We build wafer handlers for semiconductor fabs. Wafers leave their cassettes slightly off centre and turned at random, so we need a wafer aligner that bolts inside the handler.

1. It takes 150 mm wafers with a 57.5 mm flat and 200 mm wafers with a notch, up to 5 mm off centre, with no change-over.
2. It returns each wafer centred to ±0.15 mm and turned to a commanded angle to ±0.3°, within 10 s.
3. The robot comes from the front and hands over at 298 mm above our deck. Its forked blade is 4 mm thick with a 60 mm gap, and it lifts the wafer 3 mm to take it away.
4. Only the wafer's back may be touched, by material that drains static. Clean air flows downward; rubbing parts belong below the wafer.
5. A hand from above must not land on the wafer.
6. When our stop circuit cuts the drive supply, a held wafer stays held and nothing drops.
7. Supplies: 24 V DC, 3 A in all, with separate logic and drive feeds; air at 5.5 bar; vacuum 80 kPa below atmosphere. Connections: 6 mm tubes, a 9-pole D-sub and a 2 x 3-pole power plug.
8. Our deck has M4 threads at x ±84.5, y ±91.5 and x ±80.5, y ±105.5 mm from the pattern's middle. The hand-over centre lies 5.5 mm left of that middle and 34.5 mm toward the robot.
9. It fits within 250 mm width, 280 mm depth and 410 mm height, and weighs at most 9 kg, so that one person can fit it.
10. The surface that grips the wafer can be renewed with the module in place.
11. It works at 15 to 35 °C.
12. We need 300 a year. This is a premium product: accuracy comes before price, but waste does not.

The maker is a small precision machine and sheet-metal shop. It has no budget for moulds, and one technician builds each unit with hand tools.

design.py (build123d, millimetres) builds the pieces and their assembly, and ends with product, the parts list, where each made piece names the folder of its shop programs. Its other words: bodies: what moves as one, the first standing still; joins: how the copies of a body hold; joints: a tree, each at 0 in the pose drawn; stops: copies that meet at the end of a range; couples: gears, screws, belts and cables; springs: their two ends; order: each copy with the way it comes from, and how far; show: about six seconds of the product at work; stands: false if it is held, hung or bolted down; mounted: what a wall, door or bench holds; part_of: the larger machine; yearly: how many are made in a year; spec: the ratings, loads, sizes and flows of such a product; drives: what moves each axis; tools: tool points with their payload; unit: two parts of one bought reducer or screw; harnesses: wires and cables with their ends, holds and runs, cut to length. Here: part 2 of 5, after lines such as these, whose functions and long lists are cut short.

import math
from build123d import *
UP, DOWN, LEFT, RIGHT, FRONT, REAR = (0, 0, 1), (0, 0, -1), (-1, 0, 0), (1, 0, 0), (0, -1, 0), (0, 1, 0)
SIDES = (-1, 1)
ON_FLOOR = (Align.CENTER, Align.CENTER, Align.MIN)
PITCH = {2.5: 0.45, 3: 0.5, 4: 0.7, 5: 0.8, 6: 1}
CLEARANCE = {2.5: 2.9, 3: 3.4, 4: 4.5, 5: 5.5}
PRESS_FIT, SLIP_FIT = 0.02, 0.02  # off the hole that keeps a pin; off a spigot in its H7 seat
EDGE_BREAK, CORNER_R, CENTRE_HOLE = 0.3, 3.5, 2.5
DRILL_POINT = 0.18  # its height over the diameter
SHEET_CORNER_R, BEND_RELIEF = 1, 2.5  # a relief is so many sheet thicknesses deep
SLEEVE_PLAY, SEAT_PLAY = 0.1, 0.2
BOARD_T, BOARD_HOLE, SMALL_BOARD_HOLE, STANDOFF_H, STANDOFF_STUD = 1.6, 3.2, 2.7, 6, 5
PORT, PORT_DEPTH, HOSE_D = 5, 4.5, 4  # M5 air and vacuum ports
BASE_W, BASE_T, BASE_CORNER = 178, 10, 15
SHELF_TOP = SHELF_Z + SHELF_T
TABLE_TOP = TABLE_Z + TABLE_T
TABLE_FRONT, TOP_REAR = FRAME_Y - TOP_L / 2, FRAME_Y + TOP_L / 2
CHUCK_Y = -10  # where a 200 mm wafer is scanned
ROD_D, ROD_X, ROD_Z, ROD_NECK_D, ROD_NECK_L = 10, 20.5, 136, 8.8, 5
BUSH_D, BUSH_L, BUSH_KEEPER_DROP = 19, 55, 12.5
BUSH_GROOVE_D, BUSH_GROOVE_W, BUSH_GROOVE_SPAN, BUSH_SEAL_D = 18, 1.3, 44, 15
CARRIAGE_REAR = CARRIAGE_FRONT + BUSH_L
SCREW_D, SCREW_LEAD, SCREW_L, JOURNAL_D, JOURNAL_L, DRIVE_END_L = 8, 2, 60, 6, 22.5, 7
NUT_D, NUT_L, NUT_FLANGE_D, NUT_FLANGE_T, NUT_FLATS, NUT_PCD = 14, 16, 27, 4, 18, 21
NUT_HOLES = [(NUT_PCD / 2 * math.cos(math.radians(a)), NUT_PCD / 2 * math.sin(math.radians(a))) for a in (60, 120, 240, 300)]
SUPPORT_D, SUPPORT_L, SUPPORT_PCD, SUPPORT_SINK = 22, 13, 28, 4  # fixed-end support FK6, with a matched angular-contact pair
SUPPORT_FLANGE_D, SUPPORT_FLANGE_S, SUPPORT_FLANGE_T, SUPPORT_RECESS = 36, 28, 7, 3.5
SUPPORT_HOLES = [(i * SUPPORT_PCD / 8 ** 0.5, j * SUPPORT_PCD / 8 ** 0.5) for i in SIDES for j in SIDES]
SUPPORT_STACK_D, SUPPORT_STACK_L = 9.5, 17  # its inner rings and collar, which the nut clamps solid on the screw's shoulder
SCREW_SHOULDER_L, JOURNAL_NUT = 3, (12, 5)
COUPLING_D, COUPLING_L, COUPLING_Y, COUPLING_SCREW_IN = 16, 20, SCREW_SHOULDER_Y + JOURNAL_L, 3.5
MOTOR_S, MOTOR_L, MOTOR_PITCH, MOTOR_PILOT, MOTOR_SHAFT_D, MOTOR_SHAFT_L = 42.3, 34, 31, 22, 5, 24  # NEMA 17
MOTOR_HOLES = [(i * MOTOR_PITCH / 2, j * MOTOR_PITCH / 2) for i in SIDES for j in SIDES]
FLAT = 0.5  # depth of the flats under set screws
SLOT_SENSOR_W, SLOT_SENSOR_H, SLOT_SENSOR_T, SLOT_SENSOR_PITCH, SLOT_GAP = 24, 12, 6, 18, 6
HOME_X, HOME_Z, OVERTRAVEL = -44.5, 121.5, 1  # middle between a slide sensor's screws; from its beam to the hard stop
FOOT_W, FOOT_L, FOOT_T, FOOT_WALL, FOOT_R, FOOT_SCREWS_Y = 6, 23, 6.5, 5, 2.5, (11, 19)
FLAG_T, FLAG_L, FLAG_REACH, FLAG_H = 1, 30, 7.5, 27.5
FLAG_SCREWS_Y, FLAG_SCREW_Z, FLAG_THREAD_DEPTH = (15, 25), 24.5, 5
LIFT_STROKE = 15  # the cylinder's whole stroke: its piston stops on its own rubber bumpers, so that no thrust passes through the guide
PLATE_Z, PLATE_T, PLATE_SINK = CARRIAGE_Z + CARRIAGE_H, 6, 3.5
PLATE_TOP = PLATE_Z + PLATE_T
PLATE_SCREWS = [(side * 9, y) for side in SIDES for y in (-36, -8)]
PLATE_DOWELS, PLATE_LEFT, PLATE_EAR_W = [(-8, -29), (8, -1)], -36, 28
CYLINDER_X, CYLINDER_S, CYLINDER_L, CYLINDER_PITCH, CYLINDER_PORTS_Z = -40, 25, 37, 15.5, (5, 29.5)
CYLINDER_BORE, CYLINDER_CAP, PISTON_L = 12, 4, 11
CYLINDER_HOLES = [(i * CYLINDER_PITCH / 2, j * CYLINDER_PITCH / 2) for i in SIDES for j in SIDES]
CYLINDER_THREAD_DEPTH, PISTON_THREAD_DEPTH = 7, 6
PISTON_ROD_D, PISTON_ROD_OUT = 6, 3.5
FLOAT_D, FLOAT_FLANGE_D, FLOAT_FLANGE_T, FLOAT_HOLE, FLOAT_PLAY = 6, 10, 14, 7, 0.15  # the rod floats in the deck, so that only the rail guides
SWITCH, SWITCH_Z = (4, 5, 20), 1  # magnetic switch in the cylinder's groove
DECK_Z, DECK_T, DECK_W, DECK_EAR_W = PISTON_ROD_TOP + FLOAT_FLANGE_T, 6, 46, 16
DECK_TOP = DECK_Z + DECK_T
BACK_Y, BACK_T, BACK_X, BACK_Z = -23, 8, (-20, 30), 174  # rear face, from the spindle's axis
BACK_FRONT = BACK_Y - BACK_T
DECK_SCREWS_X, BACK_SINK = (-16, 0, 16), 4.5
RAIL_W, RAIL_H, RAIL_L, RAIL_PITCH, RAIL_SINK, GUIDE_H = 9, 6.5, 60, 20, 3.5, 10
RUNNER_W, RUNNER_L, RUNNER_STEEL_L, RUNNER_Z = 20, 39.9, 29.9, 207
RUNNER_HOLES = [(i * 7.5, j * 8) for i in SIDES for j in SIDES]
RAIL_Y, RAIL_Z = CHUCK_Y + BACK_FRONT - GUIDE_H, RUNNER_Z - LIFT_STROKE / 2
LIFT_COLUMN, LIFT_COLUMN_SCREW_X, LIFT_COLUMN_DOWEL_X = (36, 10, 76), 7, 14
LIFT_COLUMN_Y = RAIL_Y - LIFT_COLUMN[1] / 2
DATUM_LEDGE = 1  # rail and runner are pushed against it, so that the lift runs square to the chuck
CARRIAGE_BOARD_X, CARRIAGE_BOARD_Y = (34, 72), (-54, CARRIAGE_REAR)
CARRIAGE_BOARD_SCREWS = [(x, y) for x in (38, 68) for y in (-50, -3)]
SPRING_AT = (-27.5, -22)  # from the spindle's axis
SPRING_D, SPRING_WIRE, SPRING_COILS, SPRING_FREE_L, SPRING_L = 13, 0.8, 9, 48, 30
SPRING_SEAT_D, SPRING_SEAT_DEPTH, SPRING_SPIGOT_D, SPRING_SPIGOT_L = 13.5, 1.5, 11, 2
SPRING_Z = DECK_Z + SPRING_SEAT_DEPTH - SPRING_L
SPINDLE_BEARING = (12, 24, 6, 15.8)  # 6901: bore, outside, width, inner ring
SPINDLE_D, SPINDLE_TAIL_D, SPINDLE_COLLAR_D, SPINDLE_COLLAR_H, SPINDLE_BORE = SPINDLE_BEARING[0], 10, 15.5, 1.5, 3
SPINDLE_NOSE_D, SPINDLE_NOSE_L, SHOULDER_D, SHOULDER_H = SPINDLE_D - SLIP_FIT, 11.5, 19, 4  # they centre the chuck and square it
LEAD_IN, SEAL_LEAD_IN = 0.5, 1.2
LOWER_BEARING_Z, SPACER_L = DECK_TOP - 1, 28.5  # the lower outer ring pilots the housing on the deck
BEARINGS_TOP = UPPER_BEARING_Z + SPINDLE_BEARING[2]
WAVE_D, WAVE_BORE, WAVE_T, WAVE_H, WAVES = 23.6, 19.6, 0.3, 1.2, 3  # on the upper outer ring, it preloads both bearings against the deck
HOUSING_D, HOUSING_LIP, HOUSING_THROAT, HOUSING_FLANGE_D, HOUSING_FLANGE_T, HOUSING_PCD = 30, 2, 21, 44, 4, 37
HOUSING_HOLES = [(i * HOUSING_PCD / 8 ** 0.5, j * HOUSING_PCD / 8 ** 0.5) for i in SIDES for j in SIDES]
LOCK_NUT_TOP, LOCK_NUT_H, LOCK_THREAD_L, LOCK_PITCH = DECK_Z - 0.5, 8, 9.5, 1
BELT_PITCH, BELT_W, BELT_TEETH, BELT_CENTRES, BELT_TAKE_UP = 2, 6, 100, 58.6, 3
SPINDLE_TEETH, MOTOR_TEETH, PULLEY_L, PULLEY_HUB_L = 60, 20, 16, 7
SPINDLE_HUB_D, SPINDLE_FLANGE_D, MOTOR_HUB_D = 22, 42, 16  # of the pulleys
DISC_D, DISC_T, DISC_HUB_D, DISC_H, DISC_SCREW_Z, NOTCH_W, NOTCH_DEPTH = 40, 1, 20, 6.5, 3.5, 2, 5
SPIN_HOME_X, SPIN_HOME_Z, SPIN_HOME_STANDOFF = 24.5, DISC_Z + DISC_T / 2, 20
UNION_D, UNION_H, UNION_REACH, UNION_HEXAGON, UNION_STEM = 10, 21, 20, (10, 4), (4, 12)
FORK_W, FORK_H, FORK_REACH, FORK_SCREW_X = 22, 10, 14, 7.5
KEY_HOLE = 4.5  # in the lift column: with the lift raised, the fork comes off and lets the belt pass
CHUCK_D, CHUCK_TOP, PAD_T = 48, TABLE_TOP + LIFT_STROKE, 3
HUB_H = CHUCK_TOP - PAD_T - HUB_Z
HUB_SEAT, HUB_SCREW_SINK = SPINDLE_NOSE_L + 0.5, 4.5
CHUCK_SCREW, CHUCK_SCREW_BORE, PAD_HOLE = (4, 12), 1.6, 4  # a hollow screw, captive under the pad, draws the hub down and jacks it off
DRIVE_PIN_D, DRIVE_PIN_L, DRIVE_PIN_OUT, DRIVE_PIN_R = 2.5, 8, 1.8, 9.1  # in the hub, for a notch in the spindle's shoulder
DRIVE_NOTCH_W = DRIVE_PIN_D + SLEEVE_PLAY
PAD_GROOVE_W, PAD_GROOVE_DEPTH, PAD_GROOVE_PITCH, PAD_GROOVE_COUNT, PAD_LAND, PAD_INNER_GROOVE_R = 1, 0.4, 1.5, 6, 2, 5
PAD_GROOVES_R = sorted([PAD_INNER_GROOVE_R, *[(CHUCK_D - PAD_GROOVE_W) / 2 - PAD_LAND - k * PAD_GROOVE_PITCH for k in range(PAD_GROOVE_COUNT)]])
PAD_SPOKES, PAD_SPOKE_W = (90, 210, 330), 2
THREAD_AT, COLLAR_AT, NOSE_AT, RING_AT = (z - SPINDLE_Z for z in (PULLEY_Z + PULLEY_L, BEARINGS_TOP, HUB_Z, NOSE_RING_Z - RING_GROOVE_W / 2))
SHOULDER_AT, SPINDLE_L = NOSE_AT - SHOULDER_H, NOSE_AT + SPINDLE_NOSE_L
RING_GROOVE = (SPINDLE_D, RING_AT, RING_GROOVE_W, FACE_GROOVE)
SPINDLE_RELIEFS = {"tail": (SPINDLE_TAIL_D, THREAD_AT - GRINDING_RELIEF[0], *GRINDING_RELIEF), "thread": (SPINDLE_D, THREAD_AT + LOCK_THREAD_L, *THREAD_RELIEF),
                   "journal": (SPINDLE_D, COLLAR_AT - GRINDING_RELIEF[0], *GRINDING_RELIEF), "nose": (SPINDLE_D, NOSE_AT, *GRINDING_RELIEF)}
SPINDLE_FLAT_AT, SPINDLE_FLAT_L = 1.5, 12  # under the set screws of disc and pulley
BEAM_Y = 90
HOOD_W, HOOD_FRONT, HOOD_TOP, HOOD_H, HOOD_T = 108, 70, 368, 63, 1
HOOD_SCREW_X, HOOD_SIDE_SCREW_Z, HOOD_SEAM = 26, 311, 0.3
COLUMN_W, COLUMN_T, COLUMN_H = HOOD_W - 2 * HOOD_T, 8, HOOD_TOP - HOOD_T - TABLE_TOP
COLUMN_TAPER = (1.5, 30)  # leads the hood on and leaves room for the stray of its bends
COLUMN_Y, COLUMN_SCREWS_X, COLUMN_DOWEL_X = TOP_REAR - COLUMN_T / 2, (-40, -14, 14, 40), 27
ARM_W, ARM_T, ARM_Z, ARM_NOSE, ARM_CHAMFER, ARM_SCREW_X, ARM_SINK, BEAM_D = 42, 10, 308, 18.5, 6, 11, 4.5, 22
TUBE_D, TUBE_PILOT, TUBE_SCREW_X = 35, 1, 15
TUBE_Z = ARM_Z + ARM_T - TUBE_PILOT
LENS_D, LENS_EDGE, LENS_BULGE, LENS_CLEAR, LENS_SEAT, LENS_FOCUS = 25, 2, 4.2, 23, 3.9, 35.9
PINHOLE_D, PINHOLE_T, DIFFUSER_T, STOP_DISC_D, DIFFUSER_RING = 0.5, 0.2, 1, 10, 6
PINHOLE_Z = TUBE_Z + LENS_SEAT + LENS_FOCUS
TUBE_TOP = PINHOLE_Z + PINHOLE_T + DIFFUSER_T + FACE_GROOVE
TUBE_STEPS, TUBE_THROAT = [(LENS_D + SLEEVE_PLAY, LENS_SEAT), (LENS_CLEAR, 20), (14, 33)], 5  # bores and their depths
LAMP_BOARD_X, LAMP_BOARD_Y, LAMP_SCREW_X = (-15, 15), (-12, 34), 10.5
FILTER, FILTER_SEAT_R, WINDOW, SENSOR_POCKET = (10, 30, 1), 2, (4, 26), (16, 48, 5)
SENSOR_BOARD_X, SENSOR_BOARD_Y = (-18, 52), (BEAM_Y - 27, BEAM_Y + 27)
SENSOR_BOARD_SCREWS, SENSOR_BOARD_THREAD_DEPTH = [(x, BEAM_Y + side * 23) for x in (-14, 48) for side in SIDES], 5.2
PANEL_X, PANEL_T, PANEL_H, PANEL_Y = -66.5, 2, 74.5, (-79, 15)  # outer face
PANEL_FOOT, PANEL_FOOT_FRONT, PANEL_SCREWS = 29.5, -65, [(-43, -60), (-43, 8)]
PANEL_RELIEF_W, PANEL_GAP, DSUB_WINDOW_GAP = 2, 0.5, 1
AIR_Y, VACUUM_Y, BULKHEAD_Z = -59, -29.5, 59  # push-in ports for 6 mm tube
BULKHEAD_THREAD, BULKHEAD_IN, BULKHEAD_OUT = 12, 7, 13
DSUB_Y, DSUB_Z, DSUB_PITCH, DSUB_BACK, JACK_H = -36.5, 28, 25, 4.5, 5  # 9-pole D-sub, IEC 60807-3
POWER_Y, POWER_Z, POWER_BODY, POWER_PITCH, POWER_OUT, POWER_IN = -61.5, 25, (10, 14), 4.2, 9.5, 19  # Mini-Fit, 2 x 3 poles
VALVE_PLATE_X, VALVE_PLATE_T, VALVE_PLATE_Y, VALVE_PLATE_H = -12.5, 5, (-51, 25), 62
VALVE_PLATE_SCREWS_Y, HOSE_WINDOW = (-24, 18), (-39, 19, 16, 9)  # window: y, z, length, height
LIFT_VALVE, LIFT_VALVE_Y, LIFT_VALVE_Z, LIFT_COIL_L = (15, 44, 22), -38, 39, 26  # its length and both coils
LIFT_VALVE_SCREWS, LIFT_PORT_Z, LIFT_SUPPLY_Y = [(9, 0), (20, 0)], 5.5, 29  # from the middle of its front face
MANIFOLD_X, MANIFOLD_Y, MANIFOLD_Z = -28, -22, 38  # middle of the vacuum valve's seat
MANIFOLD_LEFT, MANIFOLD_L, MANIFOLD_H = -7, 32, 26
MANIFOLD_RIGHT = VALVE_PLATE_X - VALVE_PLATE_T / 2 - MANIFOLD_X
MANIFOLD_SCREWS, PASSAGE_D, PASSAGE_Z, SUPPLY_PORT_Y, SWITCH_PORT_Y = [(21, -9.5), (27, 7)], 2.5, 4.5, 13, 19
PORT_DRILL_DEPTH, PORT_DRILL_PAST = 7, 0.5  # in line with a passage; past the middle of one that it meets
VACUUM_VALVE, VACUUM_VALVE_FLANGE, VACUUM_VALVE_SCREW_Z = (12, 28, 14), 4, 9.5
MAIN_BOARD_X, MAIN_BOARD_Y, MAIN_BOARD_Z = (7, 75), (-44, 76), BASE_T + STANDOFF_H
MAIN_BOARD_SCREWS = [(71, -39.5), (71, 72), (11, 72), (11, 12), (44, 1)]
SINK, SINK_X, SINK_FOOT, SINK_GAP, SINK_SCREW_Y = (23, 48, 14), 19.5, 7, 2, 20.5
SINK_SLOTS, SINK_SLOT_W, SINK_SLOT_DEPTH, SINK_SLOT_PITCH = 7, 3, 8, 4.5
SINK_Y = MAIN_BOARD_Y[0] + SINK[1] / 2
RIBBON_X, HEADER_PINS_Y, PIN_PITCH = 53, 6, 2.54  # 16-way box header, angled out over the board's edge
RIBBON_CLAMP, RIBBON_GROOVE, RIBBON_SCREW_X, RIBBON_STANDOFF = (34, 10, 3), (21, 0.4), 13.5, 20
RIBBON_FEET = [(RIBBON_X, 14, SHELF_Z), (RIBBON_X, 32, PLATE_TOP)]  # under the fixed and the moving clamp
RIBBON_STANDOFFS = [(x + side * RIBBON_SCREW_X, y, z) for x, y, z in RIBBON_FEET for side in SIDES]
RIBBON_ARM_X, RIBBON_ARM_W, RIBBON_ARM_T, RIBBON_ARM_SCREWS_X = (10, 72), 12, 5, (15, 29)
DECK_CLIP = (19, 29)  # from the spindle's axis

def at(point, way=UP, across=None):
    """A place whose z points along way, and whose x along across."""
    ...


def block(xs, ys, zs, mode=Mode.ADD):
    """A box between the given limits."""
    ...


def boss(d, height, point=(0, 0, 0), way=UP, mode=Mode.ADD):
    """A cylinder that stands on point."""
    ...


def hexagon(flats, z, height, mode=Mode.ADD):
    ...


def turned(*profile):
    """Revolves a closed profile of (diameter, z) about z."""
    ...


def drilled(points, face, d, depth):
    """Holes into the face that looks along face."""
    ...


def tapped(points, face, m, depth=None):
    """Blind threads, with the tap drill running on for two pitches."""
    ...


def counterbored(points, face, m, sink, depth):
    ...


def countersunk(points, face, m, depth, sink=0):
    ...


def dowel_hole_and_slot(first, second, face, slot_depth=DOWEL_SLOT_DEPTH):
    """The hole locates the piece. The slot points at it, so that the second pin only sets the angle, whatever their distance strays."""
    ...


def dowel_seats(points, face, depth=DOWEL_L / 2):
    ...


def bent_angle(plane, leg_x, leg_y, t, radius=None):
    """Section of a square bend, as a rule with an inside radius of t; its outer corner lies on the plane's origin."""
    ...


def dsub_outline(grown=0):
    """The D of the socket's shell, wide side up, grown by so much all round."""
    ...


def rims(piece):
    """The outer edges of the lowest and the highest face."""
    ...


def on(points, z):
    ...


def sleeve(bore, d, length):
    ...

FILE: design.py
def make_sensor_foot():
    z = HOME_Z - SHELF_TOP
    with BuildPart() as foot:
        block((-FOOT_W / 2, FOOT_W / 2), (0, FOOT_L), (0, FOOT_T))
        block((-FOOT_W / 2, FOOT_W / 2), (0, FOOT_WALL), (0, z + SLOT_SENSOR_W / 2))
        fillet(foot.edges().filter_by(Axis.X).sort_by_distance((0, FOOT_WALL, FOOT_T))[0], FOOT_R)
        tapped([(0, 0, z + j * SLOT_SENSOR_PITCH / 2) for j in SIDES], FRONT, 3, FOOT_WALL)
        drilled([(0, y, FOOT_T) for y in FOOT_SCREWS_Y], UP, CLEARANCE[3], FOOT_T)
    return foot.part


def make_slide_flag():
    """Screwed to the carriage's left side, which is x = 0."""
    with BuildPart() as flag:
        extrude(bent_angle(Plane((0, 0, 0), LEFT, REAR), FLAG_REACH, FLAG_H, FLAG_T), FLAG_L)
        drilled([(0, y, FLAG_SCREW_Z) for y in FLAG_SCREWS_Y], RIGHT, CLEARANCE[3], FLAG_T)
    return flag.part


def make_ribbon_arm():
    """Reaches out from under the shelf and carries the fixed clamp."""
    with BuildPart() as arm:
        block(RIBBON_ARM_X, (-RIBBON_ARM_W / 2, RIBBON_ARM_W / 2), (0, RIBBON_ARM_T))
        fillet(arm.edges().filter_by(Axis.Z), CORNER_R)
        drilled([(x, 0, RIBBON_ARM_T) for x in RIBBON_ARM_SCREWS_X], UP, CLEARANCE[3], RIBBON_ARM_T)
        drilled([(RIBBON_X + side * RIBBON_SCREW_X, 0, RIBBON_ARM_T) for side in SIDES], UP, 3, RIBBON_ARM_T)  # M3
    return arm.part


def make_ribbon_clamp():
    """One jaw; the two of a pair meet on z = 0 and squeeze the ribbon between their grooves."""
    with BuildPart() as jaw:
        Box(*RIBBON_CLAMP, align=ON_FLOOR)
        Box(RIBBON_GROOVE[0], RIBBON_CLAMP[1], RIBBON_GROOVE[1], align=ON_FLOOR, mode=Mode.SUBTRACT)
        with GridLocations(2 * RIBBON_SCREW_X, 0, 2, 1):
            Hole(CLEARANCE[3] / 2)
    return jaw.part


# Lift

LIFT_COLUMN_SCREWS = [(side * LIFT_COLUMN_SCREW_X, LIFT_COLUMN_Y) for side in SIDES]
LIFT_COLUMN_DOWELS = [(side * LIFT_COLUMN_DOWEL_X, LIFT_COLUMN_Y) for side in SIDES]
CYLINDER_SCREWS = [(CYLINDER_X + x, CHUCK_Y + y) for x, y in CYLINDER_HOLES]
SPRING_GUIDE_SCREWS = [(SPRING_AT[0], CHUCK_Y + SPRING_AT[1])]
DECK_SCREWS = [(x, BACK_Y - BACK_T / 2) for x in DECK_SCREWS_X]


def make_carriage_plate():
    """Its left side carries the cylinder and the balance spring, a tail at the rear the ribbon's moving clamp."""
    front, right, left, ear = RAIL_Y - LIFT_COLUMN[1], CARRIAGE_BOARD_X[1], CYLINDER_X - PLATE_EAR_W / 2, CHUCK_Y - PLATE_EAR_W / 2
    tail_left, tail_end = RIBBON_X - RIBBON_CLAMP[0] / 2, RIBBON_FEET[1][1] + RIBBON_CLAMP[1] / 2
    with BuildPart() as plate:
        with BuildSketch() as outline:
            Polygon((PLATE_LEFT, front), (right, front), (right, tail_end), (tail_left, tail_end), (tail_left, CARRIAGE_REAR),
                    (left, CARRIAGE_REAR), (left, ear), (PLATE_LEFT, ear), align=None)
            fillet(outline.vertices(), CORNER_R)
        extrude(amount=PLATE_T)
        chamfer(rims(plate), EDGE_BREAK)
        counterbored(on(PLATE_SCREWS, PLATE_T), UP, 3, PLATE_SINK, PLATE_T)
        drilled(on(LIFT_COLUMN_SCREWS, 0), DOWN, CLEARANCE[4], PLATE_T)
        dowel_hole_and_slot(*on(PLATE_DOWELS, PLATE_T), UP, PLATE_T)
        dowel_seats(on(LIFT_COLUMN_DOWELS, PLATE_T), UP, PLATE_T)
        countersunk(on(CYLINDER_SCREWS, 0), DOWN, 4, PLATE_T)
        countersunk(on(SPRING_GUIDE_SCREWS, 0), DOWN, 3, PLATE_T)
        drilled(on(CARRIAGE_BOARD_SCREWS + [(x, y) for x, y, z in RIBBON_STANDOFFS[2:]], PLATE_T), UP, 3, PLATE_T)  # M3
    return plate.part


def make_lift_column():
    """The rail's seat lies on y = 0."""
    w, t, h = LIFT_COLUMN
    with BuildPart() as column:
        block((-w / 2, w / 2), (-t, DATUM_LEDGE), (0, h))
        chamfer(column.edges().group_by(Axis.Y)[0], EDGE_BREAK)
        block((-RAIL_W / 2, w / 2), (0, t), (0, h), Mode.SUBTRACT)
        dowel_hole_and_slot(*[(side * LIFT_COLUMN_DOWEL_X, -t / 2, 0) for side in SIDES], DOWN)
        drilled([(0, 0, RAIL_Z - PLATE_TOP + k * RAIL_PITCH) for k in (-1, 0, 1)], REAR, 3, t)  # M3
        drilled([(side * FORK_SCREW_X, -t, BACK_Z + FORK_H / 2 - PLATE_TOP) for side in SIDES], FRONT, KEY_HOLE, t + DATUM_LEDGE)
        tapped([(side * LIFT_COLUMN_SCREW_X, -t / 2, 0) for side in SIDES], DOWN, 4)
    return column.part


def make_lift_back():
    height = DECK_Z - BACK_Z
    with BuildPart() as back:
        block(BACK_X, (BACK_FRONT - DATUM_LEDGE, BACK_Y), (0, height))
        chamfer(back.edges().group_by(Axis.Y)[-1], EDGE_BREAK)
        block((-RUNNER_W / 2, BACK_X[1]), (BACK_FRONT - BACK_T, BACK_FRONT), (0, height), Mode.SUBTRACT)
        counterbored([(x, BACK_Y, RUNNER_Z - BACK_Z + z) for x, z in RUNNER_HOLES], REAR, 3, BACK_SINK, BACK_T)
        counterbored([(side * FORK_SCREW_X, BACK_FRONT - DATUM_LEDGE, FORK_H / 2) for side in SIDES], FRONT, 3, BACK_SINK + DATUM_LEDGE, BACK_T + DATUM_LEDGE)
        drilled([(SPIN_HOME_X, BACK_Y, SPIN_HOME_Z - BACK_Z + j * SLOT_SENSOR_PITCH / 2) for j in SIDES], REAR, 3, BACK_T)  # M3
        tapped(on(DECK_SCREWS, height), UP, 3)
    return back.part


def make_float_bush():
    """The deck lies on its flange, z = 0."""
    with BuildPart() as bush:
        boss(FLOAT_FLANGE_D, FLOAT_FLANGE_T, way=DOWN)
        boss(FLOAT_D, DECK_T + FLOAT_PLAY)
        Hole(CLEARANCE[3] / 2)
    return bush.part


def make_spring_guide():
    """A pedestal, whose spigot enters only the spring's closed end."""
    height = SPRING_Z - PLATE_TOP
    with BuildPart() as guide:
        boss(SPRING_D, height)
        boss(SPRING_SPIGOT_D, height + SPRING_SPIGOT_L)
        chamfer(guide.edges().sort_by(Axis.Z)[-1], LEAD_IN)
        tapped([(0, 0, 0)], DOWN, 3)
    return guide.part


def make_balance_spring():
    return sleeve(SPRING_D - 2 * SPRING_WIRE, SPRING_D, SPRING_L)


def make_deck():
    half, rear, ear = DECK_W / 2, BELT_CENTRES + DECK_W / 2, DECK_EAR_W / 2
    with BuildPart() as deck:
        with BuildSketch() as outline:
            Polygon((PLATE_LEFT, BACK_FRONT), (half, BACK_FRONT), (half, rear), (-half, rear), (-half, ear),
                    (CYLINDER_X - ear, ear), (CYLINDER_X - ear, -ear), (PLATE_LEFT, -ear), align=None)
            fillet(outline.vertices(), CORNER_R)
            Circle(HOUSING_THROAT / 2, mode=Mode.SUBTRACT)
            with Locations((0, BELT_CENTRES)):  # NEMA 17, slotted to tension the belt
                SlotCenterToCenter(BELT_TAKE_UP, MOTOR_PILOT + SEAT_PLAY, rotation=90, mode=Mode.SUBTRACT)
                with Locations(*MOTOR_HOLES):
                    SlotCenterToCenter(BELT_TAKE_UP, CLEARANCE[3], rotation=90, mode=Mode.SUBTRACT)
        extrude(amount=DECK_T)
        chamfer(rims(deck), EDGE_BREAK)
        drilled([(0, 0, DECK_T)], UP, SPINDLE_BEARING[1], DECK_TOP - LOWER_BEARING_Z)  # H7
        drilled(on([*HOUSING_HOLES, DECK_CLIP], DECK_T), UP, 3, DECK_T)  # M3
        drilled([(CYLINDER_X, 0, DECK_T)], UP, FLOAT_HOLE, DECK_T)
        drilled([(*SPRING_AT, 0)], DOWN, SPRING_SEAT_D, SPRING_SEAT_DEPTH)
        drilled(on(DECK_SCREWS, DECK_T), UP, CLEARANCE[3], DECK_T)
    return deck.part


# Spindle and chuck

def make_spindle_housing():
    seat, bore = BEARINGS_TOP + WAVE_H - DECK_TOP, SPINDLE_BEARING[1]  # H7
    with BuildPart() as housing:
        turned((bore, LEAD_IN), (bore + 2 * LEAD_IN, 0), (HOUSING_FLANGE_D, 0), (HOUSING_FLANGE_D, HOUSING_FLANGE_T), (HOUSING_D, HOUSING_FLANGE_T),
               (HOUSING_D, seat + HOUSING_LIP), (HOUSING_THROAT, seat + HOUSING_LIP), (HOUSING_THROAT, seat), (bore, seat))
        chamfer(rims(housing), EDGE_BREAK)
        drilled(on(HOUSING_HOLES, HOUSING_FLANGE_T), UP, CLEARANCE[3], HOUSING_FLANGE_T)
    return housing.part


def make_spindle():
    with BuildPart() as spindle:
        turned((0, 0), (SPINDLE_TAIL_D - 2 * LEAD_IN, 0), (SPINDLE_TAIL_D, LEAD_IN), (SPINDLE_TAIL_D, THREAD_AT), (SPINDLE_D - 2 * LEAD_IN, THREAD_AT),
               (SPINDLE_D, THREAD_AT + LEAD_IN), (SPINDLE_D, COLLAR_AT), (SPINDLE_COLLAR_D, COLLAR_AT), (SPINDLE_COLLAR_D, SHOULDER_AT),
               (SHOULDER_D, SHOULDER_AT), (SHOULDER_D, NOSE_AT), (SPINDLE_NOSE_D, NOSE_AT), (SPINDLE_NOSE_D, SPINDLE_L - LEAD_IN),
               (SPINDLE_NOSE_D - 2 * LEAD_IN, SPINDLE_L), (0, SPINDLE_L))
        with BuildSketch(Plane.XZ):
            for d, z, width, depth in (*SPINDLE_RELIEFS.values(), RING_GROOVE):
                with Locations((d / 2 - depth, z)):
                    Rectangle(2 * depth, width, align=Align.MIN)
        revolve(axis=Axis.Z, mode=Mode.SUBTRACT)
        Hole(SPINDLE_BORE / 2)  # vacuum passage, gun-drilled
        tapped([(0, 0, 0)], DOWN, PORT, PORT_DEPTH)
        tapped([(0, 0, SPINDLE_L)], UP, CHUCK_SCREW[0])
        block((-SPINDLE_D, SPINDLE_D), (SPINDLE_TAIL_D / 2 - FLAT, SPINDLE_D), (SPINDLE_FLAT_AT, SPINDLE_FLAT_AT + SPINDLE_FLAT_L), Mode.SUBTRACT)
        block((-DRIVE_NOTCH_W / 2, DRIVE_NOTCH_W / 2), (DRIVE_PIN_R - DRIVE_NOTCH_W / 2, SHOULDER_D), (SHOULDER_AT, NOSE_AT), Mode.SUBTRACT)
    return spindle.part


def make_inner_spacer():
    return sleeve(SPINDLE_D + SLEEVE_PLAY, SPINDLE_COLLAR_D, SPACER_L)


def make_spindle_collar():
    return sleeve(SPINDLE_D + SLEEVE_PLAY, SPINDLE_COLLAR_D, LOWER_BEARING_Z - LOCK_NUT_TOP)


def make_home_disc():
    with BuildPart() as disc:
        boss(DISC_D, DISC_T)
        boss(DISC_HUB_D, DISC_H)
        Hole(SPINDLE_TAIL_D / 2)  # H7
        with BuildSketch():  # the home notch
            with Locations((DISC_D / 2, 0)):
                SlotOverall(2 * NOTCH_DEPTH, NOTCH_W)
        extrude(amount=DISC_T, mode=Mode.SUBTRACT)
        drilled([(0, DISC_HUB_D / 2, DISC_SCREW_Z)], REAR, 3, DISC_HUB_D / 2)  # M3
    return disc.part


def make_union_fork():
    slot = UNION_D + SEAT_PLAY
    with BuildPart() as fork:
        block((-FORK_W / 2, FORK_W / 2), (BACK_Y, FORK_REACH), (0, FORK_H))
        with BuildSketch(), Locations((0, FORK_REACH / 2)):
            SlotCenterToCenter(FORK_REACH, slot, rotation=90)
        extrude(amount=FORK_H, mode=Mode.SUBTRACT)
        tapped([(side * FORK_SCREW_X, BACK_Y, FORK_H / 2) for side in SIDES], FRONT, 3)
    return fork.part


def make_chuck_hub():
    with BuildPart() as hub:
        turned((SPINDLE_D, SEAL_LEAD_IN), (SPINDLE_D + 2 * LEAD_IN, 0), (CHUCK_D - 2 * LEAD_IN, 0), (CHUCK_D, LEAD_IN), (CHUCK_D, HUB_H), (0, HUB_H),
               (0, HUB_SEAT), (SPINDLE_D, HUB_SEAT))  # H7
        counterbored([(0, 0, HUB_H)], UP, CHUCK_SCREW[0], HUB_SCREW_SINK, HUB_H)
        drilled([(0, DRIVE_PIN_R, 0)], DOWN, DRIVE_PIN_D - PRESS_FIT, DRIVE_PIN_L - DRIVE_PIN_OUT)
    return hub.part


def make_chuck_pad():
    with BuildPart() as pad:
        Cylinder(CHUCK_D / 2, PAD_T, align=ON_FLOOR)
        chamfer(pad.edges().sort_by(Axis.Z)[-1], EDGE_BREAK)
        with BuildSketch(Plane.XY.offset(PAD_T)):  # rings and spokes spread the vacuum inside the sealing land
            for r in reversed(PAD_GROOVES_R):
                Circle(r + PAD_GROOVE_W / 2)
                Circle(r - PAD_GROOVE_W / 2, mode=Mode.SUBTRACT)
            with PolarLocations(PAD_GROOVES_R[-1] / 2, len(PAD_SPOKES), PAD_SPOKES[0]):
                Rectangle(PAD_GROOVES_R[-1], PAD_SPOKE_W)
        extrude(amount=-PAD_GROOVE_DEPTH, mode=Mode.SUBTRACT)
        Hole(PAD_HOLE / 2)
    return pad.part


# Edge sensor

def make_sensor_column():
    with BuildPart() as column:
        Box(COLUMN_W, COLUMN_T, COLUMN_H, align=ON_FLOOR)
        chamfer(column.edges().filter_by(Axis.Y).group_by(Axis.Z)[-1], *COLUMN_TAPER, reference=column.faces().sort_by(Axis.Z)[-1])
        tapped([(x, 0, 0) for x in COLUMN_SCREWS_X], DOWN, 4)
        dowel_hole_and_slot(*[(side * COLUMN_DOWEL_X, 0, 0) for side in SIDES], DOWN)
        counterbored([(side * ARM_SCREW_X, COLUMN_T / 2, ARM_Z + ARM_T / 2 - TABLE_TOP) for side in SIDES], REAR, 4, ARM_SINK, COLUMN_T)
        for side in SIDES:
            tapped([(side * HOOD_SCREW_X, 0, COLUMN_H)], UP, 3)
            tapped([(side * COLUMN_W / 2, 0, HOOD_SIDE_SCREW_Z - TABLE_TOP)], (side, 0, 0), 3)
    return column.part


def make_lamp_arm():
    """The beam's axis is its origin."""
    root = COLUMN_Y - COLUMN_T / 2 - BEAM_Y
    with BuildPart() as arm:
        block((-ARM_W / 2, ARM_W / 2), (-ARM_NOSE, root), (0, ARM_T))
        chamfer(arm.edges().filter_by(Axis.Z).group_by(Axis.Y)[0], ARM_CHAMFER)
        chamfer(rims(arm), EDGE_BREAK)
        Hole(BEAM_D / 2)
        drilled([(0, 0, ARM_T)], UP, TUBE_D + SLEEVE_PLAY, TUBE_PILOT)  # centres the lamp tube
        counterbored([(side * TUBE_SCREW_X, 0, 0) for side in SIDES], DOWN, 2.5, ARM_SINK, ARM_T)
        tapped([(side * ARM_SCREW_X, root, ARM_T / 2) for side in SIDES], REAR, 4)
    return arm.part


def make_lamp_tube():
    height = TUBE_TOP - TUBE_Z
    with BuildPart() as tube:
        Cylinder(TUBE_D / 2, height, align=ON_FLOOR)
        chamfer(rims(tube), EDGE_BREAK)
        for d, depth in (*TUBE_STEPS, (TUBE_THROAT, height)):  # the steps trap stray light
            drilled([(0, 0, 0)], DOWN, d, depth)
        drilled([(0, 0, height)], UP, STOP_DISC_D, TUBE_TOP - PINHOLE_Z)
        tapped([(side * TUBE_SCREW_X, 0, 0) for side in SIDES], DOWN, 2.5)
        tapped([(side * LAMP_SCREW_X, 0, height) for side in SIDES], UP, 2.5)
    return tube.part


def make_pinhole_plate():
    return sleeve(PINHOLE_D, STOP_DISC_D - SEAT_PLAY, PINHOLE_T)


def make_diffuser():
    with BuildPart() as disc:
        Cylinder((STOP_DISC_D - SEAT_PLAY) / 2, DIFFUSER_T, align=ON_FLOOR)
    return disc.part


def make_hood():
    """Top, front and two sides; the origin is the middle of its top front edge."""
    depth, half, bend, relief = TOP_REAR - HOOD_FRONT, HOOD_W / 2, 2 * HOOD_T, BEND_RELIEF * HOOD_T
    with BuildPart() as hood:
        extrude(bent_angle(Plane((-half, relief, 0), RIGHT, REAR), half, HOOD_H, HOOD_T), depth - relief)
        block((-half, HOOD_T - half), (HOOD_T + HOOD_SEAM, depth), (-HOOD_H, -relief))
        mirror(about=Plane.YZ)
        extrude(bent_angle(Plane((half - relief, 0, 0), REAR, LEFT), 2 * bend, HOOD_H, HOOD_T), HOOD_W - 2 * relief)
        block((-half, half), (0, HOOD_T), (-HOOD_H, -relief))
        drilled([(side * HOOD_SCREW_X, COLUMN_Y - HOOD_FRONT, 0) for side in SIDES], UP, CLEARANCE[3], HOOD_T)
        drilled([(half, COLUMN_Y - HOOD_FRONT, HOOD_SIDE_SCREW_Z - HOOD_TOP)], RIGHT, CLEARANCE[3], HOOD_W)
    return hood.part


# Connector panel, valves and boards

def make_connector_panel():
    """Its outer face lies on x = 0."""
    window = dsub_outline(DSUB_WINDOW_GAP)
    with BuildPart() as panel:
        extrude(bent_angle(Plane((0, PANEL_Y[1], 0), RIGHT, FRONT), PANEL_FOOT, PANEL_H, PANEL_T), PANEL_Y[1] - PANEL_FOOT_FRONT)
        block((0, PANEL_T), PANEL_Y, (BEND_RELIEF * PANEL_T, PANEL_H))
        block((0, PANEL_T), (PANEL_Y[0], PANEL_FOOT_FRONT - PANEL_RELIEF_W), (PANEL_GAP, PANEL_H))  # beside the post, past a bend relief
        with BuildSketch(Plane.YZ):
            with Locations((AIR_Y, BULKHEAD_Z - BASE_T), (VACUUM_Y, BULKHEAD_Z - BASE_T)):
                Circle(BULKHEAD_THREAD / 2 + SEAT_PLAY)
            with Locations((POWER_Y, POWER_Z - BASE_T)):
                Rectangle(POWER_BODY[0] + SEAT_PLAY, POWER_BODY[1] + SEAT_PLAY)
            with Locations((DSUB_Y, DSUB_Z - BASE_T)):  # 9-pole D-sub, mounted from behind
                add(window)
                with GridLocations(DSUB_PITCH, 0, 2, 1):
                    Circle(BOARD_HOLE / 2)
        extrude(amount=PANEL_T, mode=Mode.SUBTRACT)
        drilled([(x - PANEL_X, y, PANEL_T) for x, y in PANEL_SCREWS], UP, CLEARANCE[3], PANEL_T)
    return panel.part


def make_valve_plate():
    half, (y, z, length, height) = VALVE_PLATE_T / 2, HOSE_WINDOW
    threads = [(LIFT_VALVE_Y + u, LIFT_VALVE_Z + v) for u, v in LIFT_VALVE_SCREWS] + [(MANIFOLD_Y + u, MANIFOLD_Z + v) for u, v in MANIFOLD_SCREWS]
    with BuildPart() as plate:
        block((-half, half), VALVE_PLATE_Y, (0, VALVE_PLATE_H))
        chamfer(plate.edges(), EDGE_BREAK)
        with BuildSketch(Plane.YZ):
            with Locations((y, z - BASE_T)):
                SlotOverall(length, height)
        extrude(amount=half, both=True, mode=Mode.SUBTRACT)
        drilled([(half, u, v - BASE_T) for u, v in threads], RIGHT, 3, VALVE_PLATE_T)  # M3
        tapped([(0, u, 0) for u in VALVE_PLATE_SCREWS_Y], DOWN, 3)
    return plate.part


MANIFOLD_PORTS = {"supply": ((0, SUPPLY_PORT_Y, MANIFOLD_H / 2), UP), "vent": ((0, SUPPLY_PORT_Y, -MANIFOLD_H / 2), DOWN),
                  "chuck": ((0, MANIFOLD_L, 0), REAR), "switch": ((MANIFOLD_LEFT, SWITCH_PORT_Y, 0), LEFT)}


def make_valve_manifold():
    """The valve's seat lies on y = 0. The middle passage leads to chuck and switch; the upper one brings the vacuum, the lower one room air."""
    half, core = MANIFOLD_H / 2, PORT - PITCH[PORT]
    upright = half - PASSAGE_Z + PORT_DRILL_PAST
    with BuildPart() as manifold:
        block((MANIFOLD_LEFT, MANIFOLD_RIGHT), (0, MANIFOLD_L), (-half, half))
        chamfer(manifold.edges(), EDGE_BREAK)
        drilled([(0, 0, j * PASSAGE_Z) for j in SIDES], FRONT, PASSAGE_D, SUPPLY_PORT_Y + PASSAGE_D)
        drilled([(0, 0, 0)], FRONT, PASSAGE_D, MANIFOLD_L)
        for (point, face), depth in zip(MANIFOLD_PORTS.values(), (upright, upright, PORT_DRILL_DEPTH, PORT_DRILL_PAST - MANIFOLD_LEFT)):
            with Locations(at(point, face)):
                with Locations((0, 0, -depth)):
                    Cylinder(core / 2, depth, align=ON_FLOOR, mode=Mode.SUBTRACT)
                    Cone(0, core / 2, DRILL_POINT * core, align=(Align.CENTER, Align.CENTER, Align.MAX), mode=Mode.SUBTRACT)
            drilled([point], face, PORT, PORT_DEPTH)
        tapped([(0, 0, j * VACUUM_VALVE_SCREW_Z) for j in SIDES], FRONT, 2.5)
        drilled([(MANIFOLD_LEFT, y, z) for y, z in MANIFOLD_SCREWS], LEFT, CLEARANCE[3], MANIFOLD_RIGHT - MANIFOLD_LEFT)
    return manifold.part


def board(xs, ys, holes, d=BOARD_HOLE):
    with BuildPart() as card:
        block(xs, ys, (0, BOARD_T))
        drilled(on(holes, BOARD_T), UP, d, BOARD_T)
    return card.part


SINK_SCREWS = [(SINK_X, SINK_Y + j * SINK_SCREW_Y) for j in SIDES]


def make_main_board():
    return board(MAIN_BOARD_X, MAIN_BOARD_Y, MAIN_BOARD_SCREWS + SINK_SCREWS)


def make_carriage_board():
    return board(CARRIAGE_BOARD_X, CARRIAGE_BOARD_Y, CARRIAGE_BOARD_SCREWS)


def make_sensor_board():
    return board(SENSOR_BOARD_X, SENSOR_BOARD_Y, SENSOR_BOARD_SCREWS)


def make_lamp_board():
    return board(LAMP_BOARD_X, LAMP_BOARD_Y, [(side * LAMP_SCREW_X, 0) for side in SIDES], SMALL_BOARD_HOLE)


def make_heat_sink():
    """Stands on two feet over both motor drivers."""
    w, length, h = SINK
    with BuildPart() as sink:
        Box(w, length, h, align=ON_FLOOR)
        Box(w, length - 2 * SINK_FOOT, SINK_GAP, align=ON_FLOOR, mode=Mode.SUBTRACT)
        with Locations((0, 0, h - SINK_SLOT_DEPTH)), GridLocations(0, SINK_SLOT_PITCH, 1, SINK_SLOTS):
            Box(w, SINK_SLOT_W, h, align=ON_FLOOR, mode=Mode.SUBTRACT)
        tapped([(0, j * SINK_SCREW_Y, 0) for j in SIDES], DOWN, 3)
    return sink.part


# Bought units

def sunk_cross_head(point, face, d):
    """The head of a unit's own screw, in its counterbore."""
    drilled([point], face, d + 1, 2)
    with Locations(at(point, face) * Pos(0, 0, -2)):
        Cylinder(d / 2, 1.6, align=ON_FLOOR)
    with Locations(at(point, face)), PolarLocations(0, 2, 0, 180):
        Box(0.6 * d, 0.15 * d, 3, mode=Mode.SUBTRACT)


def make_stepper_motor():
    """The flange lies on z = 0; the leads leave at -y."""
    with BuildPart() as case:
        for top, length, corner in ((0, 8, 4.5), (-8, MOTOR_L - 17, 6), (9 - MOTOR_L, 9, 4.5)):  # cap, stator, cap
            with BuildSketch(Plane.XY.offset(top)) as section:
                Rectangle(MOTOR_S, MOTOR_S)
                chamfer(section.vertices(), corner)
            extrude(amount=-length)
        boss(MOTOR_PILOT, 2)
        drilled([(0, 0, 2)], UP, MOTOR_SHAFT_D + 0.1, 22)
        drilled(on(MOTOR_HOLES, 0), UP, 3, 4.5)
        drilled([(0, 0, -MOTOR_L)], DOWN, 9, 2)  # over the rear bearing
        for x, y in MOTOR_HOLES:  # the screws that tie the caps
            sunk_cross_head((x, y, -MOTOR_L), DOWN, 5.5)
    return case.part

def make_motor_shaft():
    r = MOTOR_SHAFT_D / 2
    with BuildPart() as shaft:
        boss(MOTOR_SHAFT_D, MOTOR_SHAFT_L + 19.8, (0, 0, MOTOR_SHAFT_L), DOWN)
        chamfer(rims(shaft), EDGE_BREAK)
        block((-r, r), (r - FLAT, r), (MOTOR_SHAFT_L - 15, MOTOR_SHAFT_L), Mode.SUBTRACT)
    return shaft.part


def make_ball_screw():
    """The shoulder lies on z = 0, the journal and the drive end above it."""
    r = MOTOR_SHAFT_D / 2
    with BuildPart() as screw:
        boss(SCREW_D, SCREW_L, way=DOWN)
        boss(SUPPORT_STACK_D, SCREW_SHOULDER_L, way=DOWN)
        boss(JOURNAL_D, JOURNAL_L)
        boss(MOTOR_SHAFT_D, JOURNAL_L + DRIVE_END_L)
        chamfer(rims(screw), EDGE_BREAK)
        block((-r, r), (r - FLAT, r), (JOURNAL_L + 1, JOURNAL_L + DRIVE_END_L), Mode.SUBTRACT)
    return screw.part


def make_ball_nut():
    with BuildPart() as nut:
        with BuildSketch():
            Circle(NUT_FLANGE_D / 2)
            Rectangle(NUT_FLATS, 2 * NUT_FLANGE_D, mode=Mode.INTERSECT)
        extrude(amount=NUT_FLANGE_T)
        boss(NUT_D, NUT_L - NUT_FLANGE_T, way=DOWN)
        Hole(SCREW_D / 2)
        drilled(on(NUT_HOLES, NUT_FLANGE_T), UP, CLEARANCE[3], NUT_FLANGE_T)
    return nut.part


def make_support_housing():
    """With the outer rings and their lid; the flange bears on z = 0."""
    with BuildPart() as housing:
        with BuildSketch():
            Circle(SUPPORT_FLANGE_D / 2)
            Rectangle(SUPPORT_FLANGE_S, SUPPORT_FLANGE_S, mode=Mode.INTERSECT)
        extrude(amount=SUPPORT_FLANGE_T)
        boss(SUPPORT_D - SLIP_FIT, SUPPORT_L, way=DOWN)
        chamfer(rims(housing), EDGE_BREAK)
        Hole((SUPPORT_STACK_D + SLEEVE_PLAY) / 2)
        drilled([(0, 0, -SUPPORT_L)], DOWN, 14, SUPPORT_RECESS)
        counterbored(on(SUPPORT_HOLES, SUPPORT_FLANGE_T), UP, 3, SUPPORT_SINK, SUPPORT_FLANGE_T)
    return housing.part


def make_journal_nut():
    flats, height = JOURNAL_NUT
    with BuildPart() as nut:
        Box(flats, flats, height, align=ON_FLOOR)
        boss(14.5, height, mode=Mode.INTERSECT)
        Hole(JOURNAL_D / 2)
    return nut.part


def make_beam_coupling():
    with BuildPart() as coupling:
        Cylinder(COUPLING_D / 2, COUPLING_L, align=ON_FLOOR)
        Hole(MOTOR_SHAFT_D / 2)
        for k in range(4):  # slits from opposite sides
            z, side = COUPLING_L / 2 - 2.5 + 1.5 * k, (-1) ** k
            block((-side * 4, side * COUPLING_D), (-COUPLING_D, COUPLING_D), (z, z + 0.5), Mode.SUBTRACT)
        drilled([(0, COUPLING_D / 2, z) for z in (COUPLING_SCREW_IN, COUPLING_L - COUPLING_SCREW_IN)], REAR, 3, COUPLING_D / 2)
    return coupling.part


def make_ball_bush():
    with BuildPart() as bush:
        Cylinder(BUSH_D / 2, BUSH_L, align=ON_FLOOR)
        chamfer(rims(bush), EDGE_BREAK)
        with BuildSketch(Plane.XZ):  # ring grooves
            with Locations((BUSH_D / 2, BUSH_L / 2)), GridLocations(0, BUSH_GROOVE_SPAN - BUSH_GROOVE_W, 1, 2):
                Rectangle(BUSH_D - BUSH_GROOVE_D, BUSH_GROOVE_W)
        revolve(axis=Axis.Z, mode=Mode.SUBTRACT)
        Hole(ROD_D / 2 + 0.02)
        for z, face in ((0, DOWN), (BUSH_L, UP)):  # the seals lie back from the ends
            drilled([(0, 0, z)], face, BUSH_SEAL_D, 0.5)
    return bush.part


def make_inner_ring(bore, outside, width, ring):
    return sleeve(bore, ring, width)


def make_outer_ring(bore, outside, width, ring):
    with BuildPart() as outer:
        Cylinder(outside / 2, width, align=ON_FLOOR)
        Hole(ring / 2 + 0.05)
        for z, face in ((0, DOWN), (width, UP)):  # the shields lie back from the faces
            drilled([(0, 0, z)], face, outside - (ring - bore), 0.3)
    return outer.part


def make_rail():
    with BuildPart() as rail:
        Box(RAIL_W, RAIL_L, RAIL_H, align=ON_FLOOR)
        for side in SIDES:  # ball tracks
            block((side * (RAIL_W / 2 - 0.8), side * RAIL_W), (-RAIL_L, RAIL_L), (3.3, 4.9), Mode.SUBTRACT)
        counterbored([(0, k * RAIL_PITCH, RAIL_H) for k in (-1, 0, 1)], UP, 3, RAIL_SINK, RAIL_H)
    return rail.part


def make_runner():
    half, play = RAIL_W / 2, 0.05
    with BuildPart() as runner:
        block((-RUNNER_W / 2, RUNNER_W / 2), (-RUNNER_STEEL_L / 2, RUNNER_STEEL_L / 2), (2, GUIDE_H))
        block((0.3 - RUNNER_W / 2, RUNNER_W / 2 - 0.3), (-RUNNER_L / 2, RUNNER_L / 2), (2, GUIDE_H - 0.4))
        block((-half - play, half + play), (-RUNNER_L, RUNNER_L), (0, RAIL_H + play), Mode.SUBTRACT)
        for side in SIDES:  # the rows of balls
            block((side * (half - 0.8 + play), side * (half + 1)), (-RUNNER_L / 2, RUNNER_L / 2), (3.3 + play, 4.9 - play))
        drilled(on(RUNNER_HOLES, GUIDE_H), UP, 3, 3)
    return runner.part


def make_lift_cylinder():
    half = CYLINDER_S / 2
    with BuildPart() as body:
        with BuildSketch():
            RectangleRounded(CYLINDER_S, CYLINDER_S, 2.5)
            with PolarLocations(half, 3, 0, 270):  # switch grooves
                Rectangle(2 * SWITCH[0], SWITCH[1], mode=Mode.SUBTRACT)
        extrude(amount=CYLINDER_L)
        drilled(on(CYLINDER_HOLES, 0), DOWN, 4 - PITCH[4], CYLINDER_L)
        drilled(on(CYLINDER_HOLES, 0), DOWN, 4, CYLINDER_THREAD_DEPTH)
        drilled([(0, -half, z) for z in CYLINDER_PORTS_Z], FRONT, PORT, PORT_DEPTH)
        drilled([(0, -half, z) for z in CYLINDER_PORTS_Z], FRONT, 1.5, 8)
        boss(CYLINDER_BORE, PISTON_L + LIFT_STROKE, (0, 0, CYLINDER_CAP), mode=Mode.SUBTRACT)
        drilled([(0, 0, CYLINDER_L)], UP, PISTON_ROD_D + 0.1, CYLINDER_L - CYLINDER_CAP)
    return body.part


def make_piston_rod():
    """With the piston and its bumpers; the rod's end face lies on z = 0."""
    length = CYLINDER_L + PISTON_ROD_OUT - CYLINDER_CAP
    with BuildPart() as rod:
        boss(PISTON_ROD_D, length, way=DOWN)
        boss(CYLINDER_BORE - 0.1, PISTON_L, (0, 0, -length))
        drilled([(0, 0, 0)], UP, 3, PISTON_THREAD_DEPTH)
        for side in SIDES:  # spanner flats
            block((side * (PISTON_ROD_D / 2 - FLAT), side * PISTON_ROD_D), (-PISTON_ROD_D, PISTON_ROD_D), (-3.5, 0), Mode.SUBTRACT)
    return rod.part


def make_cylinder_switch():
    with BuildPart() as switch:
        Box(*SWITCH, align=ON_FLOOR)
    return switch.part


def make_lock_nut():
    """The pressing face lies on z = 0."""
    with BuildPart() as nut:
        turned((SPINDLE_D, 0), (17, 0), (22, 2.5), (22, LOCK_NUT_H), (SPINDLE_D, LOCK_NUT_H))
        with PolarLocations(11, 3, 60):
            Box(4, 3, 3 * LOCK_NUT_H, mode=Mode.SUBTRACT)
    return nut.part


def pitch_radius(teeth):
    return teeth * BELT_PITCH / math.tau


def hub_holes(hub_d):
    """One set screw bears on the shaft's flat, the other square to it."""
    return [((x * hub_d / 2, y * hub_d / 2, PULLEY_HUB_L / 2), (x, y, z)) for x, y, z in (REAR, LEFT)]


def pulley(teeth, bore, hub_d, flange_d, set_screw):
    tip = pitch_radius(teeth) - 0.25
    with BuildPart() as wheel:
        boss(hub_d, PULLEY_HUB_L)
        for z in (PULLEY_HUB_L, PULLEY_L - 1):
            boss(flange_d, 1, (0, 0, z))
        with BuildSketch(Plane.XY.offset(PULLEY_HUB_L + 1)):
            Circle(tip)
            with PolarLocations(tip, teeth):
                Rectangle(1.5, 1.25, mode=Mode.SUBTRACT)
        extrude(amount=BELT_W + 1)
        Hole(bore / 2)
        for point, face in hub_holes(hub_d):
            drilled([point], face, set_screw, hub_d / 2)
    return wheel.part


def make_spindle_pulley():
    return pulley(SPINDLE_TEETH, SPINDLE_TAIL_D, SPINDLE_HUB_D, SPINDLE_FLANGE_D, 4)


def make_motor_pulley():
    return pulley(MOTOR_TEETH, MOTOR_SHAFT_D, MOTOR_HUB_D, MOTOR_HUB_D, 3)


def belt_point(s, out):
    """The point that lies s along one half of the pitch line, from the far side of the large pulley, and out beyond it."""
    large, small = pitch_radius(SPINDLE_TEETH), pitch_radius(MOTOR_TEETH)
    wrap = math.pi / 2 + math.asin((large - small) / BELT_CENTRES)
    run = min(max(s - large * wrap, 0), BELT_CENTRES * math.sin(wrap))
    rest = s - large * wrap - run
    if rest > 1e-9:
        turn = wrap + rest / small
        return (small + out) * math.sin(turn), BELT_CENTRES - (small + out) * math.cos(turn)
    turn = min(s / large, wrap)
    return (large + out) * math.sin(turn) + run * math.cos(turn), run * math.sin(turn) - (large + out) * math.cos(turn)


def make_timing_belt():
    tooth = ((-0.62, -0.25), (-0.3, -0.95), (0.3, -0.95), (0.62, -0.25))
    half = [belt_point(s, out) for k in range(BELT_TEETH // 2 + 1) for along, out in tooth
            if 0 < (s := k * BELT_PITCH + along) < BELT_TEETH * BELT_PITCH / 2]
    large, small = pitch_radius(SPINDLE_TEETH) + 0.38, pitch_radius(MOTOR_TEETH) + 0.38
    lean = math.asin((large - small) / BELT_CENTRES)
    tangents = [(r * math.cos(lean), y + r * math.sin(lean)) for r, y in ((large, 0), (small, BELT_CENTRES))]
    with BuildPart() as belt:
        with BuildSketch():
            Circle(large)
            with Locations((0, BELT_CENTRES)):
                Circle(small)
            for side, mode in ((tangents, Mode.ADD), (half, Mode.SUBTRACT)):
                Polygon(*side, *[(-x, y) for x, y in reversed(side)], align=None, mode=mode)
        extrude(amount=BELT_W / 2, both=True)
    return belt.part


def make_slot_sensor():
    """Lies on z = 0 with its screws along y; the slot opens toward +x."""
    with BuildPart() as sensor:
        block((-3, 3), (-SLOT_SENSOR_W / 2, SLOT_SENSOR_W / 2), (0, SLOT_SENSOR_T))
        block((3, SLOT_SENSOR_H - 3), (-6.7, 6.7), (0, SLOT_SENSOR_T))
        block((3, SLOT_SENSOR_H), (-SLOT_GAP / 2, SLOT_GAP / 2), (0, SLOT_SENSOR_T), Mode.SUBTRACT)
        drilled([(0, j * SLOT_SENSOR_PITCH / 2, 0) for j in SIDES], DOWN, BOARD_HOLE, SLOT_SENSOR_T)
    return sensor.part


def make_lens():
    """The flat side lies on z = 0."""
    with BuildPart() as lens:
        with BuildSketch(Plane.XZ):
            with BuildLine():
                TangentArc((0, LENS_EDGE + LENS_BULGE), (LENS_D / 2, LENS_EDGE), tangent=(1, 0))
                Polyline((LENS_D / 2, LENS_EDGE), (LENS_D / 2, 0), (0, 0), (0, LENS_EDGE + LENS_BULGE))
            make_face()
        revolve(axis=Axis.Z)
    return lens.part


def make_band_filter():
    with BuildPart() as pane:
        Box(*FILTER, align=ON_FLOOR)
    return pane.part


LIFT_VALVE_PORTS = [((0, 0, -LIFT_PORT_Z), FRONT), ((0, 0, LIFT_PORT_Z), FRONT),  # up, down, supply, exhaust
                    ((0, LIFT_SUPPLY_Y, -LIFT_VALVE[2] / 2), DOWN), ((0, LIFT_SUPPLY_Y, LIFT_VALVE[2] / 2), UP)]


def make_lift_valve():
    """The face with both cylinder ports lies on y = 0."""
    w, length, h = LIFT_VALVE
    with BuildPart() as valve:
        block((-w / 2, w / 2), (0, length), (-h / 2, h / 2))
        for j in SIDES:  # the pilots for raising and lowering
            block((0.5 - w / 2, w / 2 - 0.5), (length, length + LIFT_COIL_L), (j * 0.5, j * (h / 2 - 0.5)))
        block((2 - w / 2, w / 2 - 2), (length, length + LIFT_COIL_L), (-1, 1))
        for point, face in LIFT_VALVE_PORTS:
            drilled([point], face, PORT, PORT_DEPTH)
        drilled([(w / 2, y, z) for y, z in LIFT_VALVE_SCREWS], RIGHT, BOARD_HOLE, w)
    return valve.part


def make_vacuum_valve():
    """The gasket face lies on y = 0."""
    w, length, h = VACUUM_VALVE
    with BuildPart() as valve:
        block((-w / 2, w / 2), (-length, 0), (-h / 2, h / 2))
        fillet(valve.edges().filter_by(Axis.Y), 1)
        block((-w / 2, w / 2), (-VACUUM_VALVE_FLANGE, 0), (-VACUUM_VALVE_SCREW_Z - 3, VACUUM_VALVE_SCREW_Z + 3))
        drilled([(0, 0, j * VACUUM_VALVE_SCREW_Z) for j in SIDES], REAR, SMALL_BOARD_HOLE, VACUUM_VALVE_FLANGE)
        drilled([(0, 0, k * PASSAGE_Z) for k in (-1, 0, 1)], REAR, PASSAGE_D, 8)  # vent, chuck, supply
        boss(PASSAGE_D - 0.5, PASSAGE_Z, (0, -6, 0), mode=Mode.SUBTRACT)
    return valve.part


def port_stud(flats, height):
    """M5 stud and hexagon of a fitting that seats on z = 0."""
    boss(PORT, PORT_DEPTH - 1, way=DOWN)
    hexagon(flats, 0, height)
